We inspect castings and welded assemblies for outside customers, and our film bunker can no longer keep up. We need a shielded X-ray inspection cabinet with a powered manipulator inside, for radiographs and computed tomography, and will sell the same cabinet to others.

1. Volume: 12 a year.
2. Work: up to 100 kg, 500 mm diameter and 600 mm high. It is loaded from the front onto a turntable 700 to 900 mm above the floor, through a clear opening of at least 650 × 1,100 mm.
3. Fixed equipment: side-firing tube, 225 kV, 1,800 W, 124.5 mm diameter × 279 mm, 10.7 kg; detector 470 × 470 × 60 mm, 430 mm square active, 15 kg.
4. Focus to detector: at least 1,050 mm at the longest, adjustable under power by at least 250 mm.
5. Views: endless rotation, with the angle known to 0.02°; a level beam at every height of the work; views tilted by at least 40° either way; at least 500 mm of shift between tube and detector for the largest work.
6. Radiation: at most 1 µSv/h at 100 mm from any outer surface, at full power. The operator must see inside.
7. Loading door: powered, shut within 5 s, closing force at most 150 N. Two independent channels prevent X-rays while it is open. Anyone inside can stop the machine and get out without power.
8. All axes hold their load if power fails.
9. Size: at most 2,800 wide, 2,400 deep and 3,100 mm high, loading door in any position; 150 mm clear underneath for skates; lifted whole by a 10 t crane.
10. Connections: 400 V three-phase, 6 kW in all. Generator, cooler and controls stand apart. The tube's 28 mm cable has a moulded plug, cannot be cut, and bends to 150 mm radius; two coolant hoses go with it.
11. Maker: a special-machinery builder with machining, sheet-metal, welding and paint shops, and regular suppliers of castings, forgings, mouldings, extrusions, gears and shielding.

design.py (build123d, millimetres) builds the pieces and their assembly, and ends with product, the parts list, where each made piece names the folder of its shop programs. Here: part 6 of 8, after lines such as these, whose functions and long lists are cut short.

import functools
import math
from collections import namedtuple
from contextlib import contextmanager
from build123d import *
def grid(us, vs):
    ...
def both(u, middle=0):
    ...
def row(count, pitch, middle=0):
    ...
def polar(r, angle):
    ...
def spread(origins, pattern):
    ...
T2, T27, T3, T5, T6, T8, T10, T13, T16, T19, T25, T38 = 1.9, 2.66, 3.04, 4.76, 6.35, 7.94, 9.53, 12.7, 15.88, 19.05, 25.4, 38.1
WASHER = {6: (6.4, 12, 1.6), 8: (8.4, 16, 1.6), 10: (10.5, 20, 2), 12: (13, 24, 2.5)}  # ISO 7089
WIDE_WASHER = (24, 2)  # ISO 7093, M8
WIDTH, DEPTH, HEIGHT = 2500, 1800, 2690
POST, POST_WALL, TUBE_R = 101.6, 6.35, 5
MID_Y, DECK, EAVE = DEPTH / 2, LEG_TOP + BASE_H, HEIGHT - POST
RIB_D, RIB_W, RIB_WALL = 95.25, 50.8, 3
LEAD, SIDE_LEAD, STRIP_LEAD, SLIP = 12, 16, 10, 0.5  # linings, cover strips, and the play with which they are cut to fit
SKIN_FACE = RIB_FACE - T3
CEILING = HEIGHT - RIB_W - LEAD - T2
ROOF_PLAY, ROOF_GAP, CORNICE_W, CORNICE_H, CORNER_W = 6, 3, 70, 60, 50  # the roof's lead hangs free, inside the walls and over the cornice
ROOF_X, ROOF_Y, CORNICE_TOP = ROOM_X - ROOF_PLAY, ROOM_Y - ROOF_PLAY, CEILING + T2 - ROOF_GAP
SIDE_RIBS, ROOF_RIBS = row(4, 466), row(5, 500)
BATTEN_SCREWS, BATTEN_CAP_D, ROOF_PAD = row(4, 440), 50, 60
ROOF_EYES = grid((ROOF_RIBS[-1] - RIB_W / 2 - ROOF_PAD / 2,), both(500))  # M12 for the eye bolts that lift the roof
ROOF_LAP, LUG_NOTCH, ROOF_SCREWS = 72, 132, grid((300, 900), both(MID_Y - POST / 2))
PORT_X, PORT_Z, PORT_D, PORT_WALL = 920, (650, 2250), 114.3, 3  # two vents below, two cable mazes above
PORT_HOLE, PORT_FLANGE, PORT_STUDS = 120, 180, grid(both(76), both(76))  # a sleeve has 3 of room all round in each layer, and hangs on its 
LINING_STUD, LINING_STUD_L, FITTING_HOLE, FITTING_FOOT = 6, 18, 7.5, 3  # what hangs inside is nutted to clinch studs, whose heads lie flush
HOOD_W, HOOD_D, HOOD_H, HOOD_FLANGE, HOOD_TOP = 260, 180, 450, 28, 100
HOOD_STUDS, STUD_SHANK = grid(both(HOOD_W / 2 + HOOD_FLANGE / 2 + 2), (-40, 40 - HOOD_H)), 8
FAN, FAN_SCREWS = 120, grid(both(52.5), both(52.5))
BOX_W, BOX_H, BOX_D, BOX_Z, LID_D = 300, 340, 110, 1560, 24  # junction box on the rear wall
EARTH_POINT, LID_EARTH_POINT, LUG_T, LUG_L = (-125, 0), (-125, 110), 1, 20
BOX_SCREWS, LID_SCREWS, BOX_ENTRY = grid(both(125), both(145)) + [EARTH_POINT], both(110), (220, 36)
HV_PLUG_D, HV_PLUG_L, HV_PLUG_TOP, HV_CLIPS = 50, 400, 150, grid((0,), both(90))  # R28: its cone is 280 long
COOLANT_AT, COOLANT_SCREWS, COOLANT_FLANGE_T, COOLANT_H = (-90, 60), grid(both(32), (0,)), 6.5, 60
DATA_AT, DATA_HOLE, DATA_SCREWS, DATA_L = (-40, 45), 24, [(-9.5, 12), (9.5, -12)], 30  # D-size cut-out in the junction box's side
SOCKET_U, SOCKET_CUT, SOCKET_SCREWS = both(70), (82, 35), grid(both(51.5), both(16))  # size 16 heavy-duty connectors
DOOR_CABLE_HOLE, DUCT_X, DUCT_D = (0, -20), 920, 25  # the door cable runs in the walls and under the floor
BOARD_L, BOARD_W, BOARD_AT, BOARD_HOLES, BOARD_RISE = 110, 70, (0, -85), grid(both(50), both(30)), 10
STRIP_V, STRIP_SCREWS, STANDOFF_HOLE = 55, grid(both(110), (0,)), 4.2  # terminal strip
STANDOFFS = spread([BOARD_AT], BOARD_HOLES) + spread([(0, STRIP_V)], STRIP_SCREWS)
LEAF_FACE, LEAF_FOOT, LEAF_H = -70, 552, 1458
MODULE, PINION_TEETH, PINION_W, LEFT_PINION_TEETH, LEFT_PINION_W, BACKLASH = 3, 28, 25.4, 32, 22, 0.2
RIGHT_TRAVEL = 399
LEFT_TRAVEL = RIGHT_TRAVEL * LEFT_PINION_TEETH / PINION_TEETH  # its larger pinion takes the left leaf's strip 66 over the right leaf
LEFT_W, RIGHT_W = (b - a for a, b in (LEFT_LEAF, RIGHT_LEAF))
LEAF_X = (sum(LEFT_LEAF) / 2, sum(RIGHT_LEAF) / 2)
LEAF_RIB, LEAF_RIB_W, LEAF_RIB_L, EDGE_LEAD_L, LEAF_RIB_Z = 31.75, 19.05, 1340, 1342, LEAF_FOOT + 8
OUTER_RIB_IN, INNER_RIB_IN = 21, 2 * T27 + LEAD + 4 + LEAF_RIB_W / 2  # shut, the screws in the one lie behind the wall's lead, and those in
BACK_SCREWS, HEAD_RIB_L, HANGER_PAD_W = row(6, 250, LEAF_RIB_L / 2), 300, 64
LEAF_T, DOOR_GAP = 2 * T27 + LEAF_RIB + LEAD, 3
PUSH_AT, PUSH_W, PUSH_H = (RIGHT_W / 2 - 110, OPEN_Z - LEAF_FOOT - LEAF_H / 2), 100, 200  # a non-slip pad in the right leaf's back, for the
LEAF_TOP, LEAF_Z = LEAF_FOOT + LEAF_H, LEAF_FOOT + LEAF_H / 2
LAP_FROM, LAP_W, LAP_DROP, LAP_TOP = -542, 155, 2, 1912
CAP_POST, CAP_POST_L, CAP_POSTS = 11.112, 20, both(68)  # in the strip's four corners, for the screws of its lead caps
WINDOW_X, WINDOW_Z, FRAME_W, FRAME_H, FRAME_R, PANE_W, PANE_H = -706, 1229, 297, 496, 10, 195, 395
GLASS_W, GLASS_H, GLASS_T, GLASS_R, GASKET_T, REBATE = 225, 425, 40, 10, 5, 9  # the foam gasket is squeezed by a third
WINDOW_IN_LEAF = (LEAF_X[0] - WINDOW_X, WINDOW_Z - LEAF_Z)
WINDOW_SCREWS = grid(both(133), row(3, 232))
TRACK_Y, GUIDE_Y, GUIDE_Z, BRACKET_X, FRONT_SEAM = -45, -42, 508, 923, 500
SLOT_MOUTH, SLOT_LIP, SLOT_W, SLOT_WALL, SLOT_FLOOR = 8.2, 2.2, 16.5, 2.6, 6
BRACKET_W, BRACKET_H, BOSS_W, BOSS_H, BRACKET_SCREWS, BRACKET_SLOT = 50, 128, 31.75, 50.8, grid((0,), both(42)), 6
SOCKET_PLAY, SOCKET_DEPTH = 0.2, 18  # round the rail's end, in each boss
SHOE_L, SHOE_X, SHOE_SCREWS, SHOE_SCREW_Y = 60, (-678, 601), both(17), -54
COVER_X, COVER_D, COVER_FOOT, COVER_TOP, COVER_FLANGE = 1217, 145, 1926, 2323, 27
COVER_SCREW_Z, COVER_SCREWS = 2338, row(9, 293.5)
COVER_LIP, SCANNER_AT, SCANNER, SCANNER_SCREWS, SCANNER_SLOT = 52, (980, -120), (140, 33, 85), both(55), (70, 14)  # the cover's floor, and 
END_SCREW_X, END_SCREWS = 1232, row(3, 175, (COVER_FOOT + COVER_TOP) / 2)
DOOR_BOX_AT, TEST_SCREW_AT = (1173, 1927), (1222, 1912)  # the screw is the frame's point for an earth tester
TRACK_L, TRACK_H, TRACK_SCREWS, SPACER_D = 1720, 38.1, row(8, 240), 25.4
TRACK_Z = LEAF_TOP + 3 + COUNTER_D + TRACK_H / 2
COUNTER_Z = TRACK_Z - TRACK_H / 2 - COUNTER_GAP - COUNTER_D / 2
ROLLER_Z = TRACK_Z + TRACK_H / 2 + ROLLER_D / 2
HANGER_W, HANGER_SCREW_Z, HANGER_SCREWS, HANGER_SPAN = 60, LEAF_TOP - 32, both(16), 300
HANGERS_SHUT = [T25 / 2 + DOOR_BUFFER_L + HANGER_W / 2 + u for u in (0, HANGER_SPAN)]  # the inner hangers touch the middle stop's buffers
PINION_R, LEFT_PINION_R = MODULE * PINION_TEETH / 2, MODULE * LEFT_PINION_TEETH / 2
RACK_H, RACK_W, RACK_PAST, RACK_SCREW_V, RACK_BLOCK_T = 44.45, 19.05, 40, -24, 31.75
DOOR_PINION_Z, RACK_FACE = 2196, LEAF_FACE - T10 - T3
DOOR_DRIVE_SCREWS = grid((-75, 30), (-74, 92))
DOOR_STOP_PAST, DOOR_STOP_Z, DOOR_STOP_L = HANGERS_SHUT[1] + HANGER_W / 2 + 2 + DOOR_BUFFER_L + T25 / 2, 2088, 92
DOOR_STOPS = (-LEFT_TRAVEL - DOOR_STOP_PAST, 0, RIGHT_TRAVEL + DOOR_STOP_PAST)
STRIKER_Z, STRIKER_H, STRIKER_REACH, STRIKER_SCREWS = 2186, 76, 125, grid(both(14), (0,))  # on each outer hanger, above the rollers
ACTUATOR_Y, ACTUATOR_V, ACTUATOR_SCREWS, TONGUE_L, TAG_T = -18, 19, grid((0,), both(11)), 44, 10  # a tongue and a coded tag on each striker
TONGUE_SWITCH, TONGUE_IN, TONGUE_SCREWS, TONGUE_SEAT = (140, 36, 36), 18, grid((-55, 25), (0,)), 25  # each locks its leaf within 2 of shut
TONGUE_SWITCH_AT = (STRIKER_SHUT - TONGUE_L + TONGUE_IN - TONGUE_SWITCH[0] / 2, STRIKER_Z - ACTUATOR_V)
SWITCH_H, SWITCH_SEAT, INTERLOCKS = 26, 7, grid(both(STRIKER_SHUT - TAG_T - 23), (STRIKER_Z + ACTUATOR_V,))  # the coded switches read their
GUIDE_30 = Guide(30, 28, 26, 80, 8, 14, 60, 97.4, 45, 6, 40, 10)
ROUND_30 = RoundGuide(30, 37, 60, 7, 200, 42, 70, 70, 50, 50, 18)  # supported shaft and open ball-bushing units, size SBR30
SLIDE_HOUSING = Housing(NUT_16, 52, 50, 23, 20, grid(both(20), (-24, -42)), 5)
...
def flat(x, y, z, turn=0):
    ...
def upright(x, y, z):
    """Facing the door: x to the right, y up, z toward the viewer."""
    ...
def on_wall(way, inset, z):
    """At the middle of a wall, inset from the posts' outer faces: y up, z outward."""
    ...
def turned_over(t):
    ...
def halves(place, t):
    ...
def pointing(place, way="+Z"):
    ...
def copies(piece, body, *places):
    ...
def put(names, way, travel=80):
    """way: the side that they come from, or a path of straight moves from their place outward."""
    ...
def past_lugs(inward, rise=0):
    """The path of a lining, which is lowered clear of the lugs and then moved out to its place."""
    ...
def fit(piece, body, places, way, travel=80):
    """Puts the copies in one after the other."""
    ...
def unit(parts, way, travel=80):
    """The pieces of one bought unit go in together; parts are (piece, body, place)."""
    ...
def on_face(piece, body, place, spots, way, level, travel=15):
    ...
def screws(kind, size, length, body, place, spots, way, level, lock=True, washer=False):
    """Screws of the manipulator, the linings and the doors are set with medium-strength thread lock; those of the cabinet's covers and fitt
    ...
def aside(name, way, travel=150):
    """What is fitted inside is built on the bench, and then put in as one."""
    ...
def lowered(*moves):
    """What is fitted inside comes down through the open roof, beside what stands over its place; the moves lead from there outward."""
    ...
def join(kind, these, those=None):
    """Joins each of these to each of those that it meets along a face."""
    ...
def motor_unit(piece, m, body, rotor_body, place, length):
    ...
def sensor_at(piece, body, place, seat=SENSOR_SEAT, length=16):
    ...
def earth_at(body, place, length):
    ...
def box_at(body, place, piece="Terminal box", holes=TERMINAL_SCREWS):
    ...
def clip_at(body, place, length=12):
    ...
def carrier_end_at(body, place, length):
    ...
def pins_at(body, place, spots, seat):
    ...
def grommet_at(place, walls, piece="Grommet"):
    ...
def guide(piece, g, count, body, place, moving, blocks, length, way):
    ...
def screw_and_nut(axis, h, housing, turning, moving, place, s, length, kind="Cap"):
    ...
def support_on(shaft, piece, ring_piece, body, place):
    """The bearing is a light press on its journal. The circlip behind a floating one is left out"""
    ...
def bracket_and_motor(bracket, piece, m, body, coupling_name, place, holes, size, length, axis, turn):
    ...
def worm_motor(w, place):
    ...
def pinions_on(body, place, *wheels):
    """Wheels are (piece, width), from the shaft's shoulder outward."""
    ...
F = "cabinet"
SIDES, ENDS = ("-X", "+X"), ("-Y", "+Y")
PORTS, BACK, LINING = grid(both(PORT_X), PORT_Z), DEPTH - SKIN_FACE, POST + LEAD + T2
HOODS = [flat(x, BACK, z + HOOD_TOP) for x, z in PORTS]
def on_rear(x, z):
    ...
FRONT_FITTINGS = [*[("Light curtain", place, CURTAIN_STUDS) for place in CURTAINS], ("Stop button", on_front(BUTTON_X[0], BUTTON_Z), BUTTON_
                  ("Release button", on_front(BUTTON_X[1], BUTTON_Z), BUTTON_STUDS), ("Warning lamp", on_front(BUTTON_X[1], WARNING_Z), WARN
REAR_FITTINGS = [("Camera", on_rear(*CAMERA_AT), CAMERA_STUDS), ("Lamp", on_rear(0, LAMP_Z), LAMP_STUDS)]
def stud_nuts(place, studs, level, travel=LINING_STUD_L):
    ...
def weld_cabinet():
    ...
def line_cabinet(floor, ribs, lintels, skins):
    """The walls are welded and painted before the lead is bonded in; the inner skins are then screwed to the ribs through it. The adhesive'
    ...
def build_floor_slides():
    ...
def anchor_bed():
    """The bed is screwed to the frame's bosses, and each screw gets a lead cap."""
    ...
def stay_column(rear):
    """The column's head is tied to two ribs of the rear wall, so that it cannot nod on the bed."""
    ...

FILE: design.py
def build_turntable():
    base, stand, hub = flat(0, TABLE_Y, TABLE_BASE), flat(0, TABLE_Y, STAND_Z), flat(0, TABLE_Y, STAND_Z + STAND_T)
    with aside("table base", "+Z"):
        fit("Table base", "table", [base], None)
        fit("Table pillar", "table", [base * Pos(x, y, T16) for x, y in PILLARS], "+Z")
        screws("Countersunk", 10, 35, "table", base, PILLARS, "-Z", 0)
    screws("Cap", 6, 16, "table", base, X_BLOCK_SCREWS, "+Z", SADDLE_SEAT)
    screws("Cap", 6, 20, "table", base, X_NUT_SCREWS, "+Z", SADDLE_SEAT)
    clip_at("table", base * flat(*TABLE_CLIP_AT, T16, 90))
    gearbox, spindle = stand * Rot(0, 0, TABLE_MOTOR_ANGLE), flat(0, TABLE_Y, HUB_TOP, TABLE_MOTOR_ANGLE)
    with aside("rotary head", "+Z", 250):
        fit("Stand plate", "table", [stand], None)
        _, worm_name, _ = unit([("Table gearbox", "table", gearbox), ("Table worm", "table rotor", gearbox), ("Table worm wheel", "platter", gearbox)], "-Z")
        screws("Cap", 6, 25, "table", stand, TABLE_WORM_SCREWS, "+Z", STAND_T - 8)
        WIRED["table motor"] = worm_motor(TABLE_WORM, gearbox)
        JOINS.append([worm_name, motor_unit("Servo 400", SERVO_400, "table", "table rotor", WIRED["table motor"], 20)[1], "clamp"])
        fit("Table hub", "table", [hub], "+Z")
        with aside("spindle", "+Z", 220):
            shaft = fit("Table spindle", "platter", [spindle], None)
            race_at = spindle * Pos(0, 0, -RACE_W)
            unit([("Table bearing inner ring", "platter", race_at), ("Table bearing outer ring", "table", race_at)], "-Z", 200)
            fit("Lock nut M50", "platter", [race_at * Rot(0, 180, 0)], "-Z", 200)
            fit("Spindle key", "platter", [spindle * Pos(KEY_FLOOR, 0, KEY_Z)], pointing(spindle, "+X"), 15)
        retainer = fit("Bearing retainer", "table", [hub * Pos(0, 0, HUB_H)], "+Z")
        screws("Cap", 6, 90, "table", hub, HUB_SCREWS, "+Z", HUB_H + RETAINER_T)
        join("press", fit("Lip seal", "table", [hub * Pos(0, 0, HUB_H + RETAINER_T - SEAL_W)], "+Z"), retainer)
        WIRED["table encoder"] = gearbox * Pos(0, 0, -TABLE_WORM.width) * Rot(0, 0, 135) * Rot(180, 0, 0)
        join("clamp", unit([("Table encoder", "table", WIRED["table encoder"]), ("Table encoder disc", "platter", WIRED["table encoder"])], "-Z")[1:], shaft)
        screws("Button", 6, 12, "table", WIRED["table encoder"], grid(both(TABLE_WORM.pcd / 2), (0,)), "+Z", 2)
    screws("Countersunk", 10, 35, "table", stand, PILLARS, "+Z", STAND_T)
    platter = spindle * Pos(0, 0, HEAD_H)
    fit("Platter", "platter", [platter], "+Z")
    screws("Cap", 8, 20, "platter", platter, PLATTER_SCREWS, "+Z", PLATTER_T - 10)

def build_column():
    with aside("column", "+Z"):
        posts = fit("Column post", F, [flat(*COLUMNS[0], COLUMN_FOOT)], None)
        panel = fit("Back panel", F, [upright(0, COLUMN_BACK + T3, PANEL_Z[0])], "+Y") + fit("Column tie", F, [upright(0, COLUMN_BACK + T3, TIE_PLATE_Z[0])], "+Y")
        posts += fit("Column post", F, [flat(*COLUMNS[1], COLUMN_FOOT, 180)], "-Y")
        feet = fit("Column foot", F, [flat(*at, BED) for at in COLUMNS], "-Z")
        caps = fit("Column cap", F, [flat(*at, COLUMN_TOP - CAP_T) for at in COLUMNS], "+Z")
        guides = fit("Weight guide", F, [flat(x, WEIGHT_Y, BED + 40 + WEIGHT_GUIDE_L / 2) for x in both(COLUMN_X - COLUMN_W - WEIGHT_GUIDE_W / 2)], "-Y", 200)
        seats = fit("Left rail seat", F, [flat(-LIFT_SEAT_X, SEAT_Y, LIFT_RAIL_Z)], "-Y") + fit("Right rail seat", F, [flat(LIFT_SEAT_X, SEAT_Y, LIFT_RAIL_Z)], "-Y")
        shelf = fit("Screw shelf", F, [flat(*LIFT_SCREW_AT, SHELF_Z)], "-X")
        join("weld", fit("Tie strip", F, [upright(TIE_STRIP_X, COLUMN_BACK, LIFT_RAIL_Z)], "-Y", 300), panel)
        lug = fit("Carrier lug", F, [upright(LIFT_CARRIER_X, LIFT_CARRIER_Y[1] + T6, LIFT_CARRIER_Z)], "+X")
        join("weld", panel + feet + caps + guides + seats + lug, posts)
        join("weld", shelf, seats)
    screws("Cap", 10, 30, F, Pos(), spread(COLUMNS, COLUMN_FOOT_SCREWS), "+Z", COLUMN_FOOT, washer=True)
    join("press", fit("Column dowel", F, [flat(x, y, BED_FOOT + 0.5) for x, y in spread(COLUMNS, [COLUMN_DOWEL])], "+Z", 32), feet)
    fit("Lift buffer", F, [flat(x, y, BED) for x, y in LIFT_BUFFER_AT], "+Z", 20)
    WIRED["lift chain"] = [carrier_end_at(F, frame((LIFT_CARRIER_X, LIFT_CARRIER_Y[1], LIFT_CARRIER_Z), "-Z", "-Y"), 10)]
    pins_at(F, upright(LIFT_RAIL_X, SEAT_Y, LIFT_RAIL_Z), grid((LIFT_PIN_SIDE,), LIFT_PINS), seats)
    for x in both(LIFT_RAIL_X):
        place = frame((x, SEAT_Y, LIFT_RAIL_Z), "+Z", "-Y")
        fit("Lift rail", F, [place], "-Y", 40)
        screws("Button", 6, 16, F, place, LIFT_RAIL_SCREWS, "+Z", ROUND_30.foot_t)
        fit("Bushing unit", "carriage", [place * Pos(TILT_Z - LIFT_RAIL_Z + v, 0) for v in both(LIFT_BLOCK_V)], "+Z", LIFT_RAIL_L - LIFT_LOW + ROUND_30.block)
    carrier = fit("Scale carrier", F, [flat(SCALE_X, SEAT_Y - T13 / 2, SCALE_Z)], "-Y")
    put(copies("Scale clamp", F, *[upright(SCALE_X, SEAT_Y - T13, z) for z in CLAMP_Z]), "-Y")
    screws("Button", 5, 30, F, upright(0, SEAT_Y, 0), spread(grid((SCALE_X,), CLAMP_Z), CLAMP_SCREWS), "+Z", T13 + T6)
    join("glue", fit("Scale tape", F, [flat(SCALE_X - SCALE_W / 2, SEAT_Y - T13 / 2, SCALE_Z)], "-X", 20), carrier)
    packers = [frame((LIFT_SENSOR_X, SEAT_Y, z), x, "-Y") for z, x in zip(LIFT_SENSOR_Z, ("+Z", "-Z"))]
    fit("Sensor packer", F, packers, "-Y", 20)
    WIRED["lift limits"] = [sensor_at("Limit sensor", F, place * Pos(0, 0, T13), length=30) for place in packers]
    WIRED["left box"] = box_at(F, frame((-COLUMN_X, COLUMN_AT[1] - 35, COLUMN_BOX_Z), "-Y", "-X"))
    WIRED["right box"] = box_at(F, frame((COLUMN_X, COLUMN_AT[1] + 35, COLUMN_BOX_Z), "+Y", "+X"))


def build_counterweight():
    W, rear, face = "counterweight", upright(0, WEIGHT_Y + 1.5 * T38, WEIGHT_TOP), 3 * T38
    pairs = lambda spots, z, t: [rear * Pos(x, v, z) * (turned_over(t) if x < 0 else Pos()) for x, v in spots]
    turned_round = lambda spots: [rear * Pos(x, v, face) * Rot(0, 0, 180 * (x > 0)) for x, v in spots]
    with aside("counterweight", "+Z", 1200):
        fit("Rear weight", W, [rear], None)
        fit("Core weight", W, [rear * Pos(0, 0, T38)], "-Y")
        fit("Weight shoe", W, pairs(WEIGHT_SHOES, T38, T38), "-Y")
        fit("Front weight", W, [rear * Pos(0, 0, 2 * T38)], "-Y")
        fit("Upper tie plate", W, turned_round(WEIGHT_TIES[::2]), "-Y")
        fit("Lower tie plate", W, turned_round(WEIGHT_TIES[1::2]), "-Y")
        screws("Countersunk", 10, 100, W, rear, WEIGHT_TIES, "+Z", face + T8)
        fit("Shoe cover", W, pairs(WEIGHT_SHOES, face, T6), "-Y")
        screws("Hexagon", 8, 100, W, rear, spread(WEIGHT_SHOES, UPPER_SHOE_SCREWS), "+Z", face + T6)
        fit("Lower shoe cover", W, pairs(WEIGHT_SHOES, face, T6), "-Y")
        on_face("Wide washer M8", W, rear, spread(WEIGHT_SHOES, LOWER_SHOE_SCREWS), "+Z", face + T6, 20)
        screws("Hexagon", 8, 100, W, rear, spread(WEIGHT_SHOES, LOWER_SHOE_SCREWS), "+Z", face + T6 + WIDE_WASHER[1])
        fit("Trim weight", W, [rear * Pos(x, v, face) for x, v in TRIM_WEIGHTS], "-Y")
        screws("Cap", 6, 30, W, rear, spread(TRIM_WEIGHTS, TRIM_SCREWS), "+Z", face + TRIM_WEIGHT[2])
        for side, x in zip(("left", "right"), both(CHAIN_X)):
            bolt = flat(x, WEIGHT_Y, WEIGHT_TOP)
            with aside(f"{side} chain anchor", "+Z", ANCHOR_IN + 15):
                fit("Anchor bolt", W, [bolt], None)
                link = fit("Chain link block", W, [bolt * Pos(0, 0, ANCHOR_HEAD_V)], "+Z", ANCHOR_SPIGOT + 5)
            links = copies("Chain links", W, bolt * Pos(0, 0, ANCHOR_HEAD_V + LINK_PIN_V))
            open_steps[-1].append({"put": links, "in_place": "threaded"})
            JOINS.append([*links, *link, "linked"])


def build_lift_drive():
    axis, turning, deck = frame((*LIFT_SCREW_AT, COLUMN_TOP), "-X", "+Z"), "lift screw", COLUMN_TOP + T16
    floating = flat(*LIFT_SCREW_AT, SHELF_Z + T16 + FLOATING_FLANGE_T)
    _, lower = unit([("Lift floating support", F, floating), ("Lift floating support bearing", turning, floating)], "+Z")
    screws("Cap", 8, 40, F, floating, UNIT_SCREWS, "+Z", 0)
    on_face("Washer M8", F, floating, UNIT_SCREWS, "-Z", -FLOATING_FLANGE_T - T16)
    on_face("Nut M8", F, floating, UNIT_SCREWS, "-Z", -FLOATING_FLANGE_T - T16 - WASHER[8][2])
    with aside("lift screw set", "+Z"):
        shaft = screw_and_nut("Lift", LIFT_HOUSING, "Lift nut housing", turning, "carriage", axis, TILT_Z + LIFT_NUT_V - COLUMN_TOP, 30)
    with aside("column head", "+Z"):
        plate = fit("Top plate", F, [flat(0, SPROCKET_Y, COLUMN_TOP)], None)
        faces = [x + side for x in both(CHAIN_X) for side in (-SPROCKET_HUB / 2 - T10, SPROCKET_HUB / 2)]
        join("weld", fit("Sprocket cheek", F, [frame((x, SPROCKET_Y, deck), "+Y", "+X") for x in faces], "+Z"), plate)
        join("weld", fit("Hoist lug", F, [frame((x, SPROCKET_Y, deck), "+Y", "+X") for x in both(HEAD_LUG_X)], "+Z"), plate)
        grommet_at(flat(*MOTOR_CABLE_AT, deck), plate)
        case, upper = unit([("Lift fixed support", F, axis), ("Lift fixed support bearing", turning, axis)], "-Z")
        screws("Cap", 8, 40, F, axis, UNIT_SCREWS, "-Z", -FIXED_FLANGE_T)
        join("glue", fit("Lift buffer ring", F, [axis * Pos(0, 0, -FIXED_FLANGE_T) * Rot(0, 180, 0)], "-Z"), [case])
        for side, way, x in zip(("left", "right"), SIDES, both(CHAIN_X)):
            axle = frame((x, SPROCKET_Y, SPROCKET_Z), "+Y", way)
            unit([("Sprocket hub", F, axle), ("Chain sprocket", f"{side} sprocket", axle)], "+Z", 120)
            fit("Axle bolt", F, [axle * Pos(0, 0, SPROCKET_HUB / 2 + T10)], way, 100)
            fit("Nut M20", F, [axle * Pos(0, 0, -SPROCKET_HUB / 2 - T10) * Rot(0, 180, 0)], pointing(axle, "-Z"), 35)
    screws("Cap", 12, 35, F, Pos(), spread(COLUMNS, CAP_SCREWS_AT), "+Z", deck, washer=True)
    join("press", fit("Column dowel", F, [flat(*at, COLUMN_TOP - 14) for at in COLUMNS], "+Z", 32), plate)
    fit("Lock nut M25", turning, [axis * Pos(0, 0, LIFT_NUT_RISE)], "+Z")
    large = fit("Screw pulley", turning, [flat(*LIFT_SCREW_AT, PULLEY_Z)], "+Z")
    base = WIRED["lift motor"] = flat(*LIFT_MOTOR_AT, deck + T16)
    fit("Motor packer", F, [base * Rot(0, 0, turn) * Pos(MOTOR_PLATE_SCREWS[-1][0], 0, -T16) for turn in (0, 180)], "+Z")
    with aside("lift motor", "-Y"):
        fit("Lift motor plate", F, [base], None)
        _, spinning = motor_unit("Lift servo", SERVO_1000, F, "lift rotor", WIRED["lift motor"], 16)
        small = fit("Motor pulley", "lift rotor", [flat(*LIFT_MOTOR_AT, PULLEY_Z)], "+Z")
    screws("Cap", 8, 35, F, base, MOTOR_PLATE_SCREWS, "+Z", T6)
    # The belt is slipped over both pulleys before the motor is pulled back in its slots and screwed down
    open_steps[-1].append({"put": copies("Lift belt", F, flat(*LIFT_SCREW_AT, PULLEY_Z)), "in_place": "threaded"})
    JOINS.extend([[lower, shaft, "press"], [upper, shaft, "press"], [large[0], shaft, "clamp"], [small[0], spinning, "clamp"]])


def build_carriage():
    C, plate = "carriage", upright(0, CARRIAGE_Y, TILT_Z)
    face, gearbox = plate * Pos(0, 0, T25), plate * Pos(*PINION_AT) * Rot(0, 0, 180)
    shaft = plate * Pos(*PINION_AT) * Rot(0, 0, PINION_ANGLE + 180 + 180 / PINION_TEETH)
    with aside("carriage", "-Y", 250):
        slab = fit("Lift carriage", C, [plate], None)
        race_at = face * Pos(0, 0, -RING_SUNK)
        unit([("Tilt bearing outer ring", C, race_at), ("Tilt bearing inner ring", "arm", race_at)], "-Y")
        screws("Cap", 10, 30, C, plate, RING_SCREWS, "-Z", 11)
        _, worm_name, _ = unit([("Tilt gearbox", C, gearbox), ("Tilt worm", "tilt rotor", gearbox), ("Tilt worm wheel", "tilt pinion", shaft)], "+Y", 120)
        screws("Cap", 8, 40, C, plate, TILT_WORM_SCREWS, "+Z", T25)
        WIRED["tilt motor"] = worm_motor(TILT_WORM, gearbox)
        JOINS.append([worm_name, motor_unit("Tilt servo", SERVO_750, C, "tilt rotor", WIRED["tilt motor"], 20)[1], "clamp"])
        pinions_on("tilt pinion", shaft * Pos(0, 0, TILT_PINION_RISE), ("Pinion", PINION_W))
        fit("Chain block", C, [plate * Pos(x, CHAIN_BLOCK_V) for x in both(CHAIN_X)], "+Y")
        screws("Cap", 8, 30, C, plate, ALL_CHAIN_BLOCK_SCREWS, "+Z", CARRIAGE_SEAT)
        tips = [flat(x, SPROCKET_Y - SPROCKET_R, TILT_Z + FRONT_ANCHOR_V) for x in both(CHAIN_X)]
        fit("Nut M12", C, [tip * Pos(0, 0, ANCHOR_IN) for tip in tips], "+Z", 20)
        fit("Chain end", C, tips, "+Z", ANCHOR_IN + 15)
        posts = fit("Stop post", C, [face * Pos(*at) for at in TILT_STOPS], "-Y")
        screws("Cap", 10, 35, C, plate, TILT_STOPS, "-Z", 11)
        join("glue", fit("Stop pad", C, [face * Pos(*at, 15) for at in TILT_STOPS], "-Y"), posts)
        WIRED["tilt limits"] = [sensor_at("Limit sensor", C, face * place) for place in TILT_SENSORS]
        with aside("carrier arm", "-Y", 40):
            fit("Carrier arm", C, [face * Pos(LIFT_CARRIER_X, LIFT_CARRIER_V)], None)
            WIRED["lift chain"].append(carrier_end_at(C, frame((LIFT_CARRIER_X, LIFT_CARRIER_Y[0], TILT_Z + LIFT_CARRIER_V), "-Z", "+Y"), 10))
        screws("Cap", 6, 16, C, face, grid(CARRIER_ARM_SCREWS, (LIFT_CARRIER_V,)), "+Z", T6)
        WIRED["read head"] = frame((-CARRIAGE_X, CARRIAGE_Y - T25 / 2, TILT_Z), "+Y", "-X")
        fit("Read head", C, [WIRED["read head"]], "-X")
        screws("Cap", 4, 20, C, WIRED["read head"], grid((0,), READ_HEAD_SCREWS), "+Z", 10)
        ledge = flat(0, CARRIAGE_Y - T25 / 2, TILT_Z + LEDGE_V)
        fit("Ledge strip", C, [ledge], "+Z", 20)
        screws("Countersunk", 5, 16, C, ledge, grid(LEDGE_SCREWS, (0,)), "+Z", T6)
        WIRED["manifold"] = ledge * Pos(MANIFOLD_U, 0, T6)
        fit("Grease manifold", C, [WIRED["manifold"]], "+Z", 20)
        screws("Cap", 5, 20, C, WIRED["manifold"], MANIFOLD_SCREWS, "+Z", MANIFOLD_SEAT)
        join("glue", fit("Tie base", C, [face * Pos(*CARRIAGE_TIE_AT)], "-Y", 20), slab)
        fit("Cable cleat", C, [face * Pos(*CLEAT_AT)], "-Y", 20)
        screws("Button", 4, 16, C, face, [CLEAT_AT], "+Z", T8)
    screws("Cap", 8, 30, C, plate, LIFT_BLOCK_SCREWS, "+Z", CARRIAGE_SEAT)
    screws("Cap", 8, 35, C, plate, LIFT_NUT_SCREWS, "+Z", CARRIAGE_SEAT)
    box_at(C, face * Pos(*CARRIAGE_BOX_AT), "Carriage box", CARRIAGE_BOX_SCREWS)


def build_beam():
    A, beam, slide = "arm", upright(0, BEAM_Y, TILT_Z), upright(0, SLIDE_Y, TILT_Z)
    fit("Tilt gear", A, [upright(0, GEAR_Y, TILT_Z)], "-Y")
    with aside("beam", "-Y"):
        fit("Cross beam", A, [beam], None)
        fit("Stop post", A, [beam * Pos(STOP_R, 0) * Rot(0, 180, 0)], "+Y")
        screws("Cap", 10, 35, A, beam, [(STOP_R, 0)], "+Z", BEAM_STOP_SEAT)
    screws("Cap", 10, 80, A, beam, GEAR_SCREWS, "+Z", BEAM_SEAT)
    weight = beam * Pos(BIAS_U, 0, -BIAS_T)
    fit("Bias weight", A, [weight], "+Y")
    screws("Cap", 10, 70, A, weight, BIAS_SCREWS, "-Z", 0)
    slab = fit("Slide plate", A, [slide], "-Y")
    screws("Cap", 8, 30, A, slide, SLIDE_SCREWS, "+Z", CARRIAGE_SEAT)
    pins_at(A, slide * Pos(0, SLIDE_RAIL_V[1], T25), grid(SLIDE_PINS, (-pin_side(GUIDE_30),)), slab)
    for v in SLIDE_RAIL_V:
        guide("Stand-off rail", GUIDE_30, SLIDE_RAIL_HOLES, A, slide * Pos(SLIDE_RAIL_U, v, T25), "sled", [u - SLIDE_RAIL_U for u, _ in SLIDE_BLOCKS[::2]], 30, "+X")
    axis, turning = frame((SCREW_BLOCK_U, SLIDE_Y - SLIDE_AXIS, TILT_Z), "-Z", "-X"), "stand-off screw"
    floating = axis * Pos(0, 0, SLIDE_FLOATING) * Rot(0, 180, 0)
    with aside("stand-off screw set", "-Y"):
        shaft = screw_and_nut("Stand-off", SLIDE_HOUSING, "Slide nut housing", turning, "sled", axis, SCREW_BLOCK_U - SLIDE_NUT_U, 20)
        support_on(shaft, "Small floating support", "Slide buffer ring", A, floating)
        with aside("screw block", "-X", 100):
            housing = fit("Screw block", A, [axis], None)
            for z in (BEARING_SEAT, BEARING_SEAT + BALL_6001[2]):
                _, inner = unit([("Screw bearing outer ring", A, axis * Pos(0, 0, z)), ("Screw bearing inner ring", turning, axis * Pos(0, 0, z))], "-X", 25)
                JOINS.append([inner, shaft, "press"])
            fit("Bearing cap", A, [axis * Pos(0, 0, BEARING_FACE)], "-X")
            screws("Button", 4, 12, A, axis, BEARING_CAP_SCREWS, "+Z", BEARING_FACE + T3)
            join("glue", fit("Slide buffer sleeve", A, [axis * Rot(0, 180, 0)], "+X"), housing)
        fit("Lock nut M12", turning, [axis * Pos(0, 0, BEARING_FACE)], "-X")
        hub = fit("Stepper coupling", turning, [axis * Pos(0, 0, SCREW_BLOCK_L + 10)], "-X")
        JOINS.append([hub[0], shaft, "clamp"])
    screws("Button", 8, 35, A, axis, grid(SCREW_BLOCK_SCREWS, (EAR_L / 2,)), "+Y", EAR_H - SLIDE_AXIS)
    screws("Cap", 6, 45, A, floating, FLOATING_8.holes, "+Y", support_seat(FLOATING_8))
    face = axis * Pos(0, 0, SCREW_BLOCK_U - STEPPER_U)
    WIRED["stepper"] = bracket_and_motor("Stepper bracket", "Stepper", STEPPER, A, hub[0], face, STEPPER_FOOT_SCREWS, 6, 16, SLIDE_AXIS, -90)
    WIRED["stand-off limits"] = [sensor_at("Limit sensor", A, slide * Pos(*at, T25)) for at in SLIDE_SENSORS]
    clip_at(A, slide * Pos(*BEAM_CLIP_AT))


def build_detector_arm():
    S, sled, foot = "sled", upright(0, DETECTOR_SLIDE_Y, TILT_Z), upright(0, DETECTOR_SLIDE_Y - T16, TILT_Z)
    panel = frame((DETECTOR_X, FOCUS_Y, TILT_Z), "+Y", "+X")
    with aside("sled", "-Y"):
        fit("Detector sled", S, [sled], None)
        fit("Limit flag", S, [sled * Pos(*FLAG_AT) * Rot(0, 180, 0)], "+Y")
        screws("Cap", 6, 16, S, sled, [FLAG_AT], "+Z", SLED_SEAT)
    screws("Cap", 8, 16, S, sled, SLIDE_BLOCK_SCREWS, "+Z", SLED_SEAT)
    screws("Cap", 5, 16, S, sled, SLIDE_NUT_SCREWS, "+Z", SLED_SEAT)
    fit("Mast cleat", S, [foot * Pos(*TAG_AT)], "-Y")
    screws("Cap", 4, 16, S, foot * Pos(*TAG_AT), TAG_SCREWS, "+Z", T6)
    with aside("detector arm", "-Y"):
        arm = fit("Arm foot", S, [foot], None) + fit("Arm tube", S, [frame((ARM_FROM, ARM_Y, TILT_Z), "+Y", "+X")], "-Y")
        arm += fit("Arm elbow tube", S, [frame((ARM_X, ARM_Y, TILT_Z), "+X", "-Y")], "-Y") + fit("Detector frame", S, [panel * Pos(0, 0, DETECTOR_T)], "-X")
        JOINS.extend([a, b, "weld"] for a, b in zip(arm, arm[1:]))
    screws("Cap", 12, 20, S, foot, ARM_BOLTS, "+Z", ARM_SEAT)
    screws("Cap", 10, 20, S, foot, ARM_SCREWS, "+Z", ARM_SEAT)
    clip_at(S, foot * Pos(*SLED_CLIP_AT, T19))
    fit("Flat panel detector", S, [panel], "-X")
    screws("Cap", 6, 20, S, panel, DETECTOR_SCREWS, "+Z", DETECTOR_T + T10)


def build_tube_arm():
    A, cradle, tube = "arm", frame((CRADLE_X - T19, CRADLE_FRONT, TILT_Z), "+Y", "+X"), frame((TUBE_X, TUBE_FRONT, TILT_Z), "+X", "+Y")
    collars = [upright(TUBE_X, y + T25, TILT_Z) for y in COLLAR_Y]
    faces = list(zip(("-Z", "+Z"), both(BEAM_V + T13, TILT_Z)))
    with aside("tube arm", "-Y", 200):
        fit("Cradle", A, [cradle], None)
        rings = fit("Tube collar", A, collars, "+X")
        screws("Cap", 8, 35, A, cradle, CRADLE_HOLES, "-Z", 0)
        stop = upright(TUBE_X, TUBE_FRONT + TUBE_L + T10, TILT_Z)
        join("press", fit("Tube stop", A, [stop], "+Y"), fit("Tube pin", A, [stop * Pos(*TUBE_PIN_AT)], "+Y", 20))
        screws("Cap", 6, 20, A, stop, TUBE_STOP_HOLES, "-Z", 0)
        fit("Tube arm cheek", A, [flat(TUBE_X, BEAM_Y, TILT_Z - BEAM_V - T13)], "-Z")
        clip_at(A, flat(*HV_CLIP_AT, TILT_Z - BEAM_V, 90))
        WIRED["arm earth"] = earth_at(A, flat(*ARM_EARTH_POINT, TILT_Z - BEAM_V, -90), 12)
        fit("Arm strut", A, [flat(*STRUT_AT, TILT_Z - BEAM_V)], "+Z")
        fit("Tube arm cheek", A, [flat(TUBE_X, BEAM_Y, TILT_Z + BEAM_V)], "+Z")
        for way, level in faces:
            screws("Button", 8, 25, A, Pos(), CHEEK_SCREWS[3:], way, level)
    for way, level in faces:
        screws("Button", 8, 25, A, Pos(), CHEEK_SCREWS[:3], way, level)
    join("clamp", rings, fit("X-ray tube", A, [tube], "-Y", 300))
    for collar in collars:
        screws("Cap", 6, 40, A, collar, [(PINCH_U, T25 / 2)], "+Y", PINCH_V)
    WIRED["tube earth"] = earth_at(A, tube * flat(*TUBE_EARTH_POINT, TUBE_L, 180), 12)
    port = frame((TUBE_X + PORT_FACE, FOCUS_Y, TILT_Z), "+Y", "+X")
    fit("Beam filter", A, [port], "+X")
    fit("Collimator", A, [port * Pos(0, 0, FILTER_T)], "+X")
    screws("Button", 3, 12, A, port, PORT_SCREWS, "+Z", FILTER_T + COLLIMATOR_T)

def close_cabinet(walls, rear):
    """Fittings inside hang on the skins' studs, so that no screw of theirs pierces the lead."""
    for piece, place, studs in REAR_FITTINGS:
        fit(piece, F, [place], pointing(place), LINING_STUD_L + 2)
        stud_nuts(place, studs, FITTING_FOOT)
    for piece, place, studs in FRONT_FITTINGS:
        fit(piece, F, [place], pointing(place), LINING_STUD_L + 2)
        with lowered():
            stud_nuts(place, studs, FITTING_FOOT, 120)
    WIRED["camera"], WIRED["lamp"] = (place for _, place, _ in REAR_FITTINGS)
    join("glue", fit("Tie base", F, [on_rear(*at) for at in CAMERA_TIES], "-Y"), rear)
    for k, (x, z) in enumerate(PORTS):
        mouth = on_rear(x, z) * Pos(0, 0, T8)
        with aside(f"port {k + 1}", "-Y", 130):
            sleeve, flange = fit("Port sleeve", F, [upright(x, BACK, z)], None), fit("Port flange", F, [on_rear(x, z)], "-Y")
            join("weld", sleeve, flange)
        stud_nuts(mouth, PORT_STUDS, 0)
        if z == PORT_Z[0]:
            piece, t, length = ("Vent filter", FILTER_H, 16) if x < 0 else ("Vent fan", FAN_T, 30)
            fit(piece, F, [mouth], "-Y", 30)
            screws("Cap", 4, length, F, mouth, FAN_SCREWS, "+Z", t, lock=False)
        else:
            grommet_at(mouth, sleeve, "Port clamp" if x < 0 else "Port grommet")
            grommet_at(frame((x, BACK, z), "-X", "+Y"), sleeve, "Port grommet")
    for piece, ways, t, rise in (("Short cornice lead", SIDES, SIDE_LEAD, 0), ("Long cornice lead", ENDS, LEAD, CORNICE_H + 2)):
        for place in (on_wall(way, POST + t, CORNICE_TOP) for way in ways):
            join("glue", fit(piece, F, [place], past_lugs(pointing(place, "-Z"), rise)), walls)
    ceiling, batten_screws = flat(0, MID_Y, CEILING - T6), grid(ROOF_RIBS, BATTEN_SCREWS)
    with aside("roof", "+Z", 200):
        ribs = fit("Roof rib", F, [frame((0, MID_Y, HEIGHT - RIB_W / 2), "+X", "+Y")], None)
        sheets = fit("Roof skin", F, halves(flat(0, MID_Y, HEIGHT), T3), "+Z")
        ribs += fit("Roof rib", F, [frame((x, MID_Y, HEIGHT - RIB_W / 2), "+X", "+Y") for x in ROOF_RIBS if x], "-Z")
        pads = fit("Roof pad", F, [flat(s * x, MID_Y + y, HEIGHT - T16) for x, y in ROOF_EYES for s in both(1)], "-Z")
        join("weld", ribs, sheets + pads)
        join("weld", pads, sheets)
        join("glue", fit("Roof lead", F, [flat(0, MID_Y, CEILING + T2)], "-Z"), ribs + fit("Ceiling skin", F, halves(flat(0, MID_Y, CEILING), T2), "-Z"))
        battens = put(copies("Ceiling batten", F, *[ceiling * Pos(0, y) for y in BATTEN_SCREWS]), "-Z")
        screws("Countersunk", 6, 25, F, ceiling, batten_screws, "-Z", 0)
        join("glue", on_face("Batten cap", F, ceiling, batten_screws, "-Z", 0), battens)
    screws("Flange", 6, 10, F, flat(0, MID_Y, HEIGHT), [(s * x, y) for x, y in ROOF_SCREWS for s in both(1)], "+Z", T3, lock=False)
    for k, place in enumerate(HOODS):
        with aside(f"hood {k + 1}", "+Y"):
            hood = fit("Hood", F, [place], None)
            join("weld", fit("Hood cap", F, [place], "+Z") + fit("Hood lip", F, [place * Pos(0, 0, -HOOD_H - T3)], "-Z"), hood)
            join("glue", fit("Hood lead", F, [place], "-Y", 200), hood)
        on_face("Shear nut", F, place, HOOD_STUDS, "+Y", T2)
    plate = frame((-PORT_X, BACK, BOX_Z), "-X", "+Y")
    fit("Connector plate", F, [plate], "+Y")
    screws("Button", 6, 16, F, plate, HV_PLATE_SCREWS[:-1], "+Z", T8, lock=False)
    WIRED["plate earth"] = earth_at(F, plate * flat(*HV_PLATE_SCREWS[-1], T8, 90), 16)
    WIRED["coolant"], WIRED["HV plug"] = plate * Pos(*COOLANT_AT, T8), plate * frame((0, HV_PLUG_TOP, T8 + CLIP_T + CLIP_BORE / 2), "+X", "+Y")
    fit("Coolant block", F, [WIRED["coolant"]], "+Y")
    screws("Cap", 5, 12, F, WIRED["coolant"], COOLANT_SCREWS, "+Z", COOLANT_FLANGE_T, lock=False)
    clips = [name for at in HV_CLIPS for name in clip_at(F, plate * Pos(*at, T8), 8)]
    join("clamp", clips, fit("HV connector", F, [WIRED["HV plug"]], "-Z", HV_PLUG_L))
    box = WIRED["junction box"] = frame((PORT_X, BACK, BOX_Z), "-X", "+Y")
    with aside("junction box", "+Y"):
        case = fit("Junction box", F, [box], None)
        join("press", put(copies("Board standoff", F, *[box * Pos(*at) for at in STANDOFFS]), "-Y", 15), case)
        for way, level in zip(SIDES, both(BOX_W / 2 - T2)[::-1]):
            join("press", on_face("Clinch nut M4", F, box, LID_SPOTS, way, level), case)
        for piece, u in zip(("Power inlet", "Signal socket"), SOCKET_U):
            place = box * frame((u, -BOX_H / 2, BOX_D / 2), "+X", "-Y")
            join("press", on_face("Clinch nut M4", F, place, SOCKET_SCREWS, "-Z", -T2), case)
            fit(piece, F, [place], "-Z", 40)
            screws("Button", 4, 10, F, place, SOCKET_SCREWS, "+Z", 4, lock=False)
        data = box * frame((BOX_W / 2, *DATA_AT), "+Y", "+X")
        fit("Data socket", F, [data], pointing(data), DATA_L + 10)
        screws("Button", 3, 8, F, data, DATA_SCREWS, "+Z", 2, lock=False)
        join("glue", fit("Cable entry", F, [box * frame((0, BOX_H / 2, BOX_D / 2), "+X", "+Y")], "+Z", 20), case)
    screws("Button", 6, 12, F, box, BOX_SCREWS[:-1], "+Z", T2, lock=False)
    WIRED["box earth"] = earth_at(F, box * Pos(*EARTH_POINT, T2) * Rot(0, 0, 90), 12)
    for piece, at, holes, t in (("Interlock board", BOARD_AT, BOARD_HOLES, 1.6), ("Mounting rail", (0, STRIP_V), STRIP_SCREWS, 1)):
        last = fit(piece, F, [box * Pos(*at, BOARD_RISE)], "+Y", 130)
        screws("Cap", 3, 8, F, box * Pos(*at, BOARD_RISE), holes, "+Z", t, lock=False)
    join("clamp", fit("Terminal strip", F, [box * Pos(0, STRIP_V, BOARD_RISE)], "+Y", 130), last)
    grommet_at(box * Pos(*DOOR_CABLE_HOLE, T2), case)
    with aside("junction lid", "+Y"):
        stud = box * Pos(*LID_EARTH_POINT, BOX_D + T2) * Rot(0, 180, 0) * Rot(0, 0, -90)
        join("weld", fit("Junction lid", F, [box * turned_over(BOX_D + 2 * T2)], None), fit("Earth stud", F, [stud], "-Y", 20))
        WIRED["lid earth"] = stud * Pos(0, 0, 1)
        fit("Earth lug", F, [WIRED["lid earth"]], "-Y", 20)
        fit("Nut M6", F, [WIRED["lid earth"] * Pos(0, 0, LUG_T)], "-Y", 20)
    for way, level in zip(SIDES, both(LID_W / 2)):
        screws("Button", 4, 8, F, box, LID_SPOTS, way, level, lock=False)


def striker_at(body, place):
    """The tongue is the lower of the two."""
    fit("Switch striker", body, [place], "+Y")
    screws("Button", 5, 12, body, place, STRIKER_SCREWS, "+Y", T5)
    seats = sorted((place * frame((STRIKER_REACH, *at), "+Y", "-X") for at in ACTUATORS), key=lambda seat: seat.position.Z)
    for piece, kind, seat in zip(("Switch tongue", "Switch tag"), ("Button", "Cap"), seats):
        fit(piece, body, [seat], pointing(seat), 15)
        screws(kind, 4, 10, body, seat, ACTUATOR_SCREWS, "+Z", ACTUATOR_SEAT)


def lead_cap_at(piece, body, lap, way, face, level):
    """A cap on an end of the overlap strip, under a strap that is screwed to the posts."""
    fit(piece, body, [lap], way, LAP_W)
    strap = lap * frame((LAP_W / 2, level, CAP_SCREWS[0][1]), "+X", face)
    fit("Cap strap", body, [strap], pointing(strap), 20)
    screws("Button", 5, 30, body, strap, grid(CAP_POSTS, (0,)), "+Z", T3)


def build_leaf(side, w, x, shoe_x, travel, edge):
    B, leaf = f"{side.lower()} leaf", frame((x, LEAF_FACE, LEAF_Z), "-X", "+Y")
    hangers, inside = [-edge * (travel + u) for u in HANGERS_SHUT], w / 2 - 2 * T27
    window, lap = upright(WINDOW_X, LEAF_FACE, WINDOW_Z), upright(LAP_FROM, LEAF_FACE, LEAF_FOOT - LAP_DROP)
    standing = lambda u: flat(x + edge * u, LEAF_FACE + T27 + LEAF_RIB / 2, LEAF_RIB_Z)
    with aside(B, "-Y"):
        pan = fit(f"{side} leaf tray", B, [leaf], None)
        ribs = fit("Leaf rib", B, [standing(OUTER_RIB_IN - w / 2), standing(w / 2 - INNER_RIB_IN)], "+Y")
        pads = fit("Hanger pad", B, [frame((u, LEAF_FACE + T27, HANGER_SCREW_Z), "-X", "+Y") for u in hangers], "+Y")
        brace = fit("Head rib", B, [flat(hangers[0] - edge * (HANGER_PAD_W + LEAF_RIB_W) / 2, LEAF_FACE + T27 + LEAF_RIB / 2, LEAF_TOP - 8 - HEAD_RIB_L)], "+Y")
        guard = fit("Edge strip", B, [frame((x - edge * (w + T5) / 2 - T5 / 2, LEAF_FACE + 2 * T27, LEAF_RIB_Z), "+Y", "+X")], SIDES[edge < 0])
        join("weld", ribs + pads + brace + guard + fit("Shoe pad", B, [flat(shoe_x, SHOE_SCREW_Y, LEAF_FOOT + T27)], "+Y"), pan)
        if side == "Left":
            packer = fit("Overlap packer", B, [lap], "-Y")
            window_pad = fit("Window pad", B, [window * Pos(0, 0, -T27 - T6)], "+Y")
            join("weld", packer + window_pad, pan)
            lap_back = fit("Overlap back", B, [lap * Pos(0, 0, T27)], "-Y")
            join("weld", packer, lap_back)
            corners = [lap * frame((u, v, w), "+X", "+Y") for u, w in CAP_SCREWS for v in (0, LAP_H - CAP_POST_L)]
            join("weld", fit("Cap post", B, corners, "-Y"), lap_back)
            join("glue", fit("Overlap lead", B, [lap * Pos(LAP_W / 2, LAP_H / 2, T27 + T2)], "-Y"), lap_back)
            join("weld", fit("Overlap strip", B, [lap * frame((LAP_W / 2, 0, T27 + T2), "-X", "+Y")], "-Y"), lap_back)
            lead_cap_at("Foot lead", B, lap, "-Z", "-Y", -LEAD)
            join("glue", fit("Window lead", B, [window * Pos(0, 0, -T27 - LEAF_RIB)], "+Y"), window_pad)
        join("glue", fit("Edge lead", B, [standing(inside - LEAD / 2)], "+Y"), pan)
        sheet = fit(f"{side} leaf lead", B, [leaf * Pos(0, 0, T27 + LEAF_RIB)], "+Y")
        back = fit(f"{side} leaf back", B, [leaf * Pos(0, 0, LEAF_T - T27)], "+Y")
        join("glue", sheet, ribs + back + fit(f"{side} return lead", B, [leaf * Pos(0, 0, LEAF_T - T27)], "+Y"))
        screws("Countersunk", 4, 20, B, leaf, back_screws(w, edge), "+Z", LEAF_T)
        if side == "Right":
            join("glue", fit("Push pad", B, [leaf * Pos(*PUSH_AT, LEAF_T - T27)], "+Y"), sheet)
        if side == "Left":
            lead_cap_at("Head lead", B, lap, "+X", "+Y", LAP_H + LEAD)
            join("glue", fit("Cover pane", B, [leaf * Pos(*WINDOW_IN_LEAF, LEAF_T - T27)], "+Y"), sheet)
            fit("Window glass", B, [window * Pos(0, 0, -T27 - LEAF_RIB)], "-Y")
            fit("Window gasket", B, [window * Pos(0, 0, REBATE - GASKET_T)], "-Y")
            fit("Window frame", B, [window], "-Y")
            screws("Cap", 5, 16, B, window, WINDOW_SCREWS, "+Z", FRAME_SEAT)
        shoe = frame((shoe_x, GUIDE_Y, GUIDE_Z), "+Y", "+X")
        join("press", fit("Guide shoe", B, [shoe], "-Z"), on_face("Shoe sleeve", B, shoe, SHOE_HOLES, "-Y", SHOE_TOP, 45))
        screws("Flange", 6, 20, B, shoe, SHOE_HOLES, "-Y", SHOE_SEAT)
    for k, u in enumerate(hangers):
        plate, axle, counter = (upright(u, LEAF_FACE, z) for z in (HANGER_SCREW_Z, ROLLER_Z, COUNTER_Z))
        with aside(f"{B} trolley {k + 1}", [[0, 0, 8], [0, -80, 0]]):
            fit(f"{side} hanger", B, [plate], None)
            unit([("Door roller stud", B, axle), ("Door roller", f"{B} roller {k + 1}", axle)], "+Y")
            fit("Nut M12", B, [axle * Pos(0, 0, T10)], "-Y")
            if k:
                striker_at(B, frame((u, LEAF_FACE, STRIKER_Z), *(("-X", "-Z") if u < 0 else ("+X", "+Z"))))
        screws("Cap", 10, 25, B, plate, grid(HANGER_SCREWS, (0,)), "+Z", T10)
        unit([("Counter roller stud", B, counter), ("Counter roller", f"{B} counter roller {k + 1}", counter)], "+Y", 25)
        fit("Nut M8", B, [counter * Pos(0, 0, T10)], "-Y")
    packer, t, r, length = ("Rack block", RACK_BLOCK_T, LEFT_PINION_R, 60) if side == "Left" else ("Rack packer", T3, PINION_R, 30)
    rack = upright(0, LEAF_FACE - T10 - t, DOOR_PINION_Z) * Rot(0, 0, 90 - 90 * edge) * Pos(0, -r)
    fit(packer, B, [rack * Pos(-abs(u), RACK_SCREW_V, -t) for u in hangers], "-Y")
    fit(f"{side} rack", B, [rack], "-Y" if side == "Left" else "+Z")
    screws("Cap", 8, length, B, rack, [(-u, RACK_SCREW_V) for u in hanger_screws(travel)], "+Z", RACK_W)


def build_doors():
    drive = WIRED["door motor"] = upright(0, 0, DOOR_PINION_Z)
    with aside("door drive", "-Y"):
        fit("Door drive plate", F, [drive], None)
        unit([("Door gear motor", F, drive), ("Door motor shaft", "door pinion", drive)], "+Y", 130)
        screws("Cap", 6, 20, F, drive, worm_face_holes(DOOR_WORM), "+Z", T6)
        pinions_on("door pinion", drive * Pos(0, 0, -RACK_FACE), ("Pinion", PINION_W), ("Left pinion", LEFT_PINION_W))
    screws("Cap", 8, 20, F, drive, DOOR_DRIVE_SCREWS, "+Z", T6)
    put(copies("Track spacer", F, *[upright(x, 0, TRACK_Z) for x in TRACK_SCREWS]), "-Y")
    fit("Door track", F, [frame((0, TRACK_Y, TRACK_Z), "+Y", "+X")], "-Y")
    screws("Cap", 8, 65, F, upright(0, TRACK_Y, TRACK_Z), grid(TRACK_SCREWS, (0,)), "+Z", T13 / 2)
    for way, x in zip(("+X", "-X", "-X", "+X"), (DOOR_STOPS[0] + T25 / 2, DOOR_STOPS[-1] - T25 / 2, *both(T25 / 2))):
        fit("Door buffer", F, [frame((x, -DOOR_BUFFER_W, DOOR_STOP_Z), "+Y", way)], way, 20)
    WIRED["interlocks"] = [sensor_at("Interlock switch", F, upright(x, 0, z), SWITCH_SEAT, 12) for x, z in INTERLOCKS]
    WIRED["tongue switches"] = [upright(side * TONGUE_SWITCH_AT[0], 0, TONGUE_SWITCH_AT[1]) * Rot(0, 0, 90 - 90 * side) for side in both(1)]
    for place in WIRED["tongue switches"]:
        fit("Tongue switch", F, [place], "-Y")
        screws("Cap", 4, 30, F, place, TONGUE_SCREWS, "+Z", TONGUE_SEAT)
    WIRED["door box"] = box_at(F, upright(DOOR_BOX_AT[0], 0, DOOR_BOX_AT[1]))
    build_leaf("Left", LEFT_W, LEAF_X[0], SHOE_X[0], LEFT_TRAVEL, 1)
    build_leaf("Right", RIGHT_W, LEAF_X[1], SHOE_X[1], RIGHT_TRAVEL, -1)
    brackets = [upright(x, SKIN_FACE, GUIDE_Z) * Rot(0, 0, turn) for x, turn in zip(both(BRACKET_X), (0, 180))]
    with aside("lower rail", [[0, 0, -12], [0, -80, 0]]):
        fit("Guide bar", F, [frame((0, GUIDE_Y, GUIDE_Z - SOCKET_PLAY), "+Y", "+X")], None)
        for side, way, place in zip(("left", "right"), SIDES, brackets):
            with aside(f"guide bracket {side}", way, 40):
                join("weld", fit("Guide bracket plate", F, [place], None), fit("Guide bracket boss", F, [place * Pos(0, 0, T10)], "-Y"))
        screws("Button", 6, 20, F, Pos(), grid(both(BRACKET_X - BOSS_SCREW_X), (GUIDE_Y,)), "+Z", GUIDE_Z - SOCKET_PLAY + SLOT_FLOOR + 20)
    for place in brackets:
        screws("Button", 8, 25, F, place, BRACKET_SCREWS, "+Z", T10)
    with aside("drive cover", "-Y", 200):
        place = frame((0, 0, COVER_TOP), "-Y", "-X")
        cover, roof = fit("Drive cover", F, [place], None), fit("Cover roof", F, [place], "+Z")
        join("weld", roof, cover)
        for x, way, z in zip(both(COVER_X), SIDES, ("+Z", "-Z")):
            join("weld", fit("Cover end", F, [frame((x, 0, COVER_MID), way, z)], way), cover + roof)
        WIRED["scanner"] = flat(*SCANNER_AT, COVER_FOOT + T2)
        fit("Door scanner", F, [WIRED["scanner"]], [[0, 0, 5], [0, COVER_D, 0]])
        screws("Button", 4, 8, F, WIRED["scanner"], grid(SCANNER_SCREWS, (0,)), "-Z", -T2, lock=False)
    screws("Flange", 6, 10, F, upright(0, 0, 0), grid(COVER_SCREWS, (COVER_SCREW_Z,)) + grid(both(END_SCREW_X), END_SCREWS), "+Z", T2, lock=False)
    screws("Flange", 6, 10, F, upright(0, 0, 0), [TEST_SCREW_AT], "+Z", 0, lock=False)


WIRED = {}  # the places of the parts at which cables end


def put_together():
    walls, rear = line_cabinet(*weld_cabinet())
    with aside("manipulator", "+Z", HEIGHT):
        build_floor_slides()
        build_turntable()
        build_column()
        build_counterweight()
        build_lift_drive()
        build_carriage()
        build_beam()
        build_detector_arm()
        build_tube_arm()
    anchor_bed()
    stay_column(rear)
    close_cabinet(walls, rear)
    build_doors()


# ==== Cables, hoses, grease lines and chains. Each way is a list of corners; a body's name hands the corners after it to that body, and a number is the radius of the bends after it

POWER, SIGNAL, DATA, HOSE, EARTH = "#e2711d plastic", "#77797c plastic", "#2f9e62 plastic", "#2a6fb5 plastic", "#7fb52a plastic"
ENTRY_Y, STRIP_Z = BACK + BOX_D / 2, both(24, BOX_Z + STRIP_V)
HV_LOOP_Z, HV_LOOP_Y, HV_BEND = 600, 1520, 150  # the tube's lines are too stiff for a chain, and hang in a bight between the port's clamp and the arm's clip
CHAIN_REACH = {"Y chain": 440, "X chain": 290, "lift chain": 640}  # from each energy chain's fixed end to the crown of its loop, as drawn


def cable(d, finish, *way, bend=None):
    """Its corners are rounded to four diameters, or to bend."""
    stops, radius = [], bend or 4 * d
    for item in way:
        if isinstance(item, str):
            body = item
        elif isinstance(item, tuple):
            stops.append((body, Vector(item), radius))
        else:
            radius = item
    legs = [(b[1] - a[1]).normalized() for a, b in zip(stops, stops[1:])]
    points = [(*stops[0][:2], legs[0])]
    for (body, corner, radius), before, after in zip(stops[1:], legs, legs[1:]):
        reach = radius * math.tan(math.radians(before.get_angle(after)) / 2)
        points += [(body, corner - before * reach, before), (body, corner + after * reach, after)] if reach > 0.5 else [(body, corner, before)]
    points.append((*stops[-1][:2], legs[-1]))
    return {"d": d, "finish": finish, "through": [[body, [round(v, 1) for v in at], [round(v, 3) for v in heading]] for body, at, heading in points]}


def spot(place, *at):
    return tuple((place * Pos(*at)).position)


def plug(name, motor, out=0):
    """A motor's plug, or a point that far out from it."""
    x, y, z = plug_at(motor)
    return spot(WIRED[name], x, y, z - out)


def from_junction(k, y):
    """From terminal k through the cable entry, the maze and the port, to a corner at that y inside the cabinet."""
    x, lane, upper = PORT_X + ENTRY_HOLES[k], PORT_X + row(7, 13)[k // 2], k % 2
    hood_y, z = ENTRY_Y + 24 * upper, PORT_Z[1] - 12 + 24 * upper
    return [F, (x, ENTRY_Y - 8, STRIP_Z[1]), (x, ENTRY_Y - 8, STRIP_Z[1] + 15), (x, ENTRY_Y, STRIP_Z[1] + 70), (x, ENTRY_Y, 1900), (lane, hood_y, 2130), (lane, hood_y, z), (lane, y, z)]


def onward(way, *moves):
    """Carries a way on; a move is a body's name, a radius, a corner, or the coordinates that change."""
    way = list(way)
    for move in moves:
        last = next(item for item in reversed(way) if isinstance(item, tuple))
        way.append(tuple(move.get(axis, value) for axis, value in zip("xyz", last)) if isinstance(move, dict) else move)
    return way


to = dict


def chains():
    top, lines = END_LINKS * CHAIN_PITCH, []
    for x in (middle + u for middle in both(CHAIN_X) for u in row(3, CHAIN_ROW)):
        over = [[F, [x, SPROCKET_Y + y, SPROCKET_Z + z], [0, z / SPROCKET_R, -y / SPROCKET_R]] for y, z in (polar(SPROCKET_R, a) for a in range(180, -1, -45))]
        lines.append({"d": 6, "finish": "steel", "through": [["carriage", [x, SPROCKET_Y - SPROCKET_R, TILT_Z + FRONT_ANCHOR_V + ANCHOR_PIN + top], [0, 0, 1]], *over,
                                                             ["counterweight", [x, WEIGHT_Y, WEIGHT_TOP + ANCHOR_HEAD_V + LINK_PIN_V + top], [0, 0, -1]]]})
    return lines


def in_chain(name, moving, lane, start=CARRIER_END[0], rise=0):
    """Through an energy chain from its fixed end to its moving one: lane across it, and rise toward the inside of its loop."""
    fixed, end = WIRED[name]
    along = Vector(pointing(fixed, "+X"))
    first, last = Vector(spot(fixed, start, lane, CARRIER_H / 2 + rise)), Vector(spot(fixed, 0, lane, CARRIER_H / 2 + 2 * CARRIER_R - rise))
    last += along * ((end.position - last).dot(along) + start)
    crown = [p + along * ((fixed.position - p).dot(along) + CHAIN_REACH[name] - rise) for p in (first, last)]
    return [tuple(first), CARRIER_R - rise - 1, tuple(crown[0]), moving, tuple(crown[1]), tuple(last)]


def energy_chains():
    return [cable(5, "black plastic", fixed, *in_chain(name, moving, lane, CARRIER_END[1], rise))
            for name, fixed, moving in (("Y chain", F, "saddle"), ("X chain", "saddle", "table"), ("lift chain", F, "carriage"))
            for lane, rise in grid(both(CARRIER_W / 2 - 2.5), both(CARRIER_H / 2 - 2.5))]
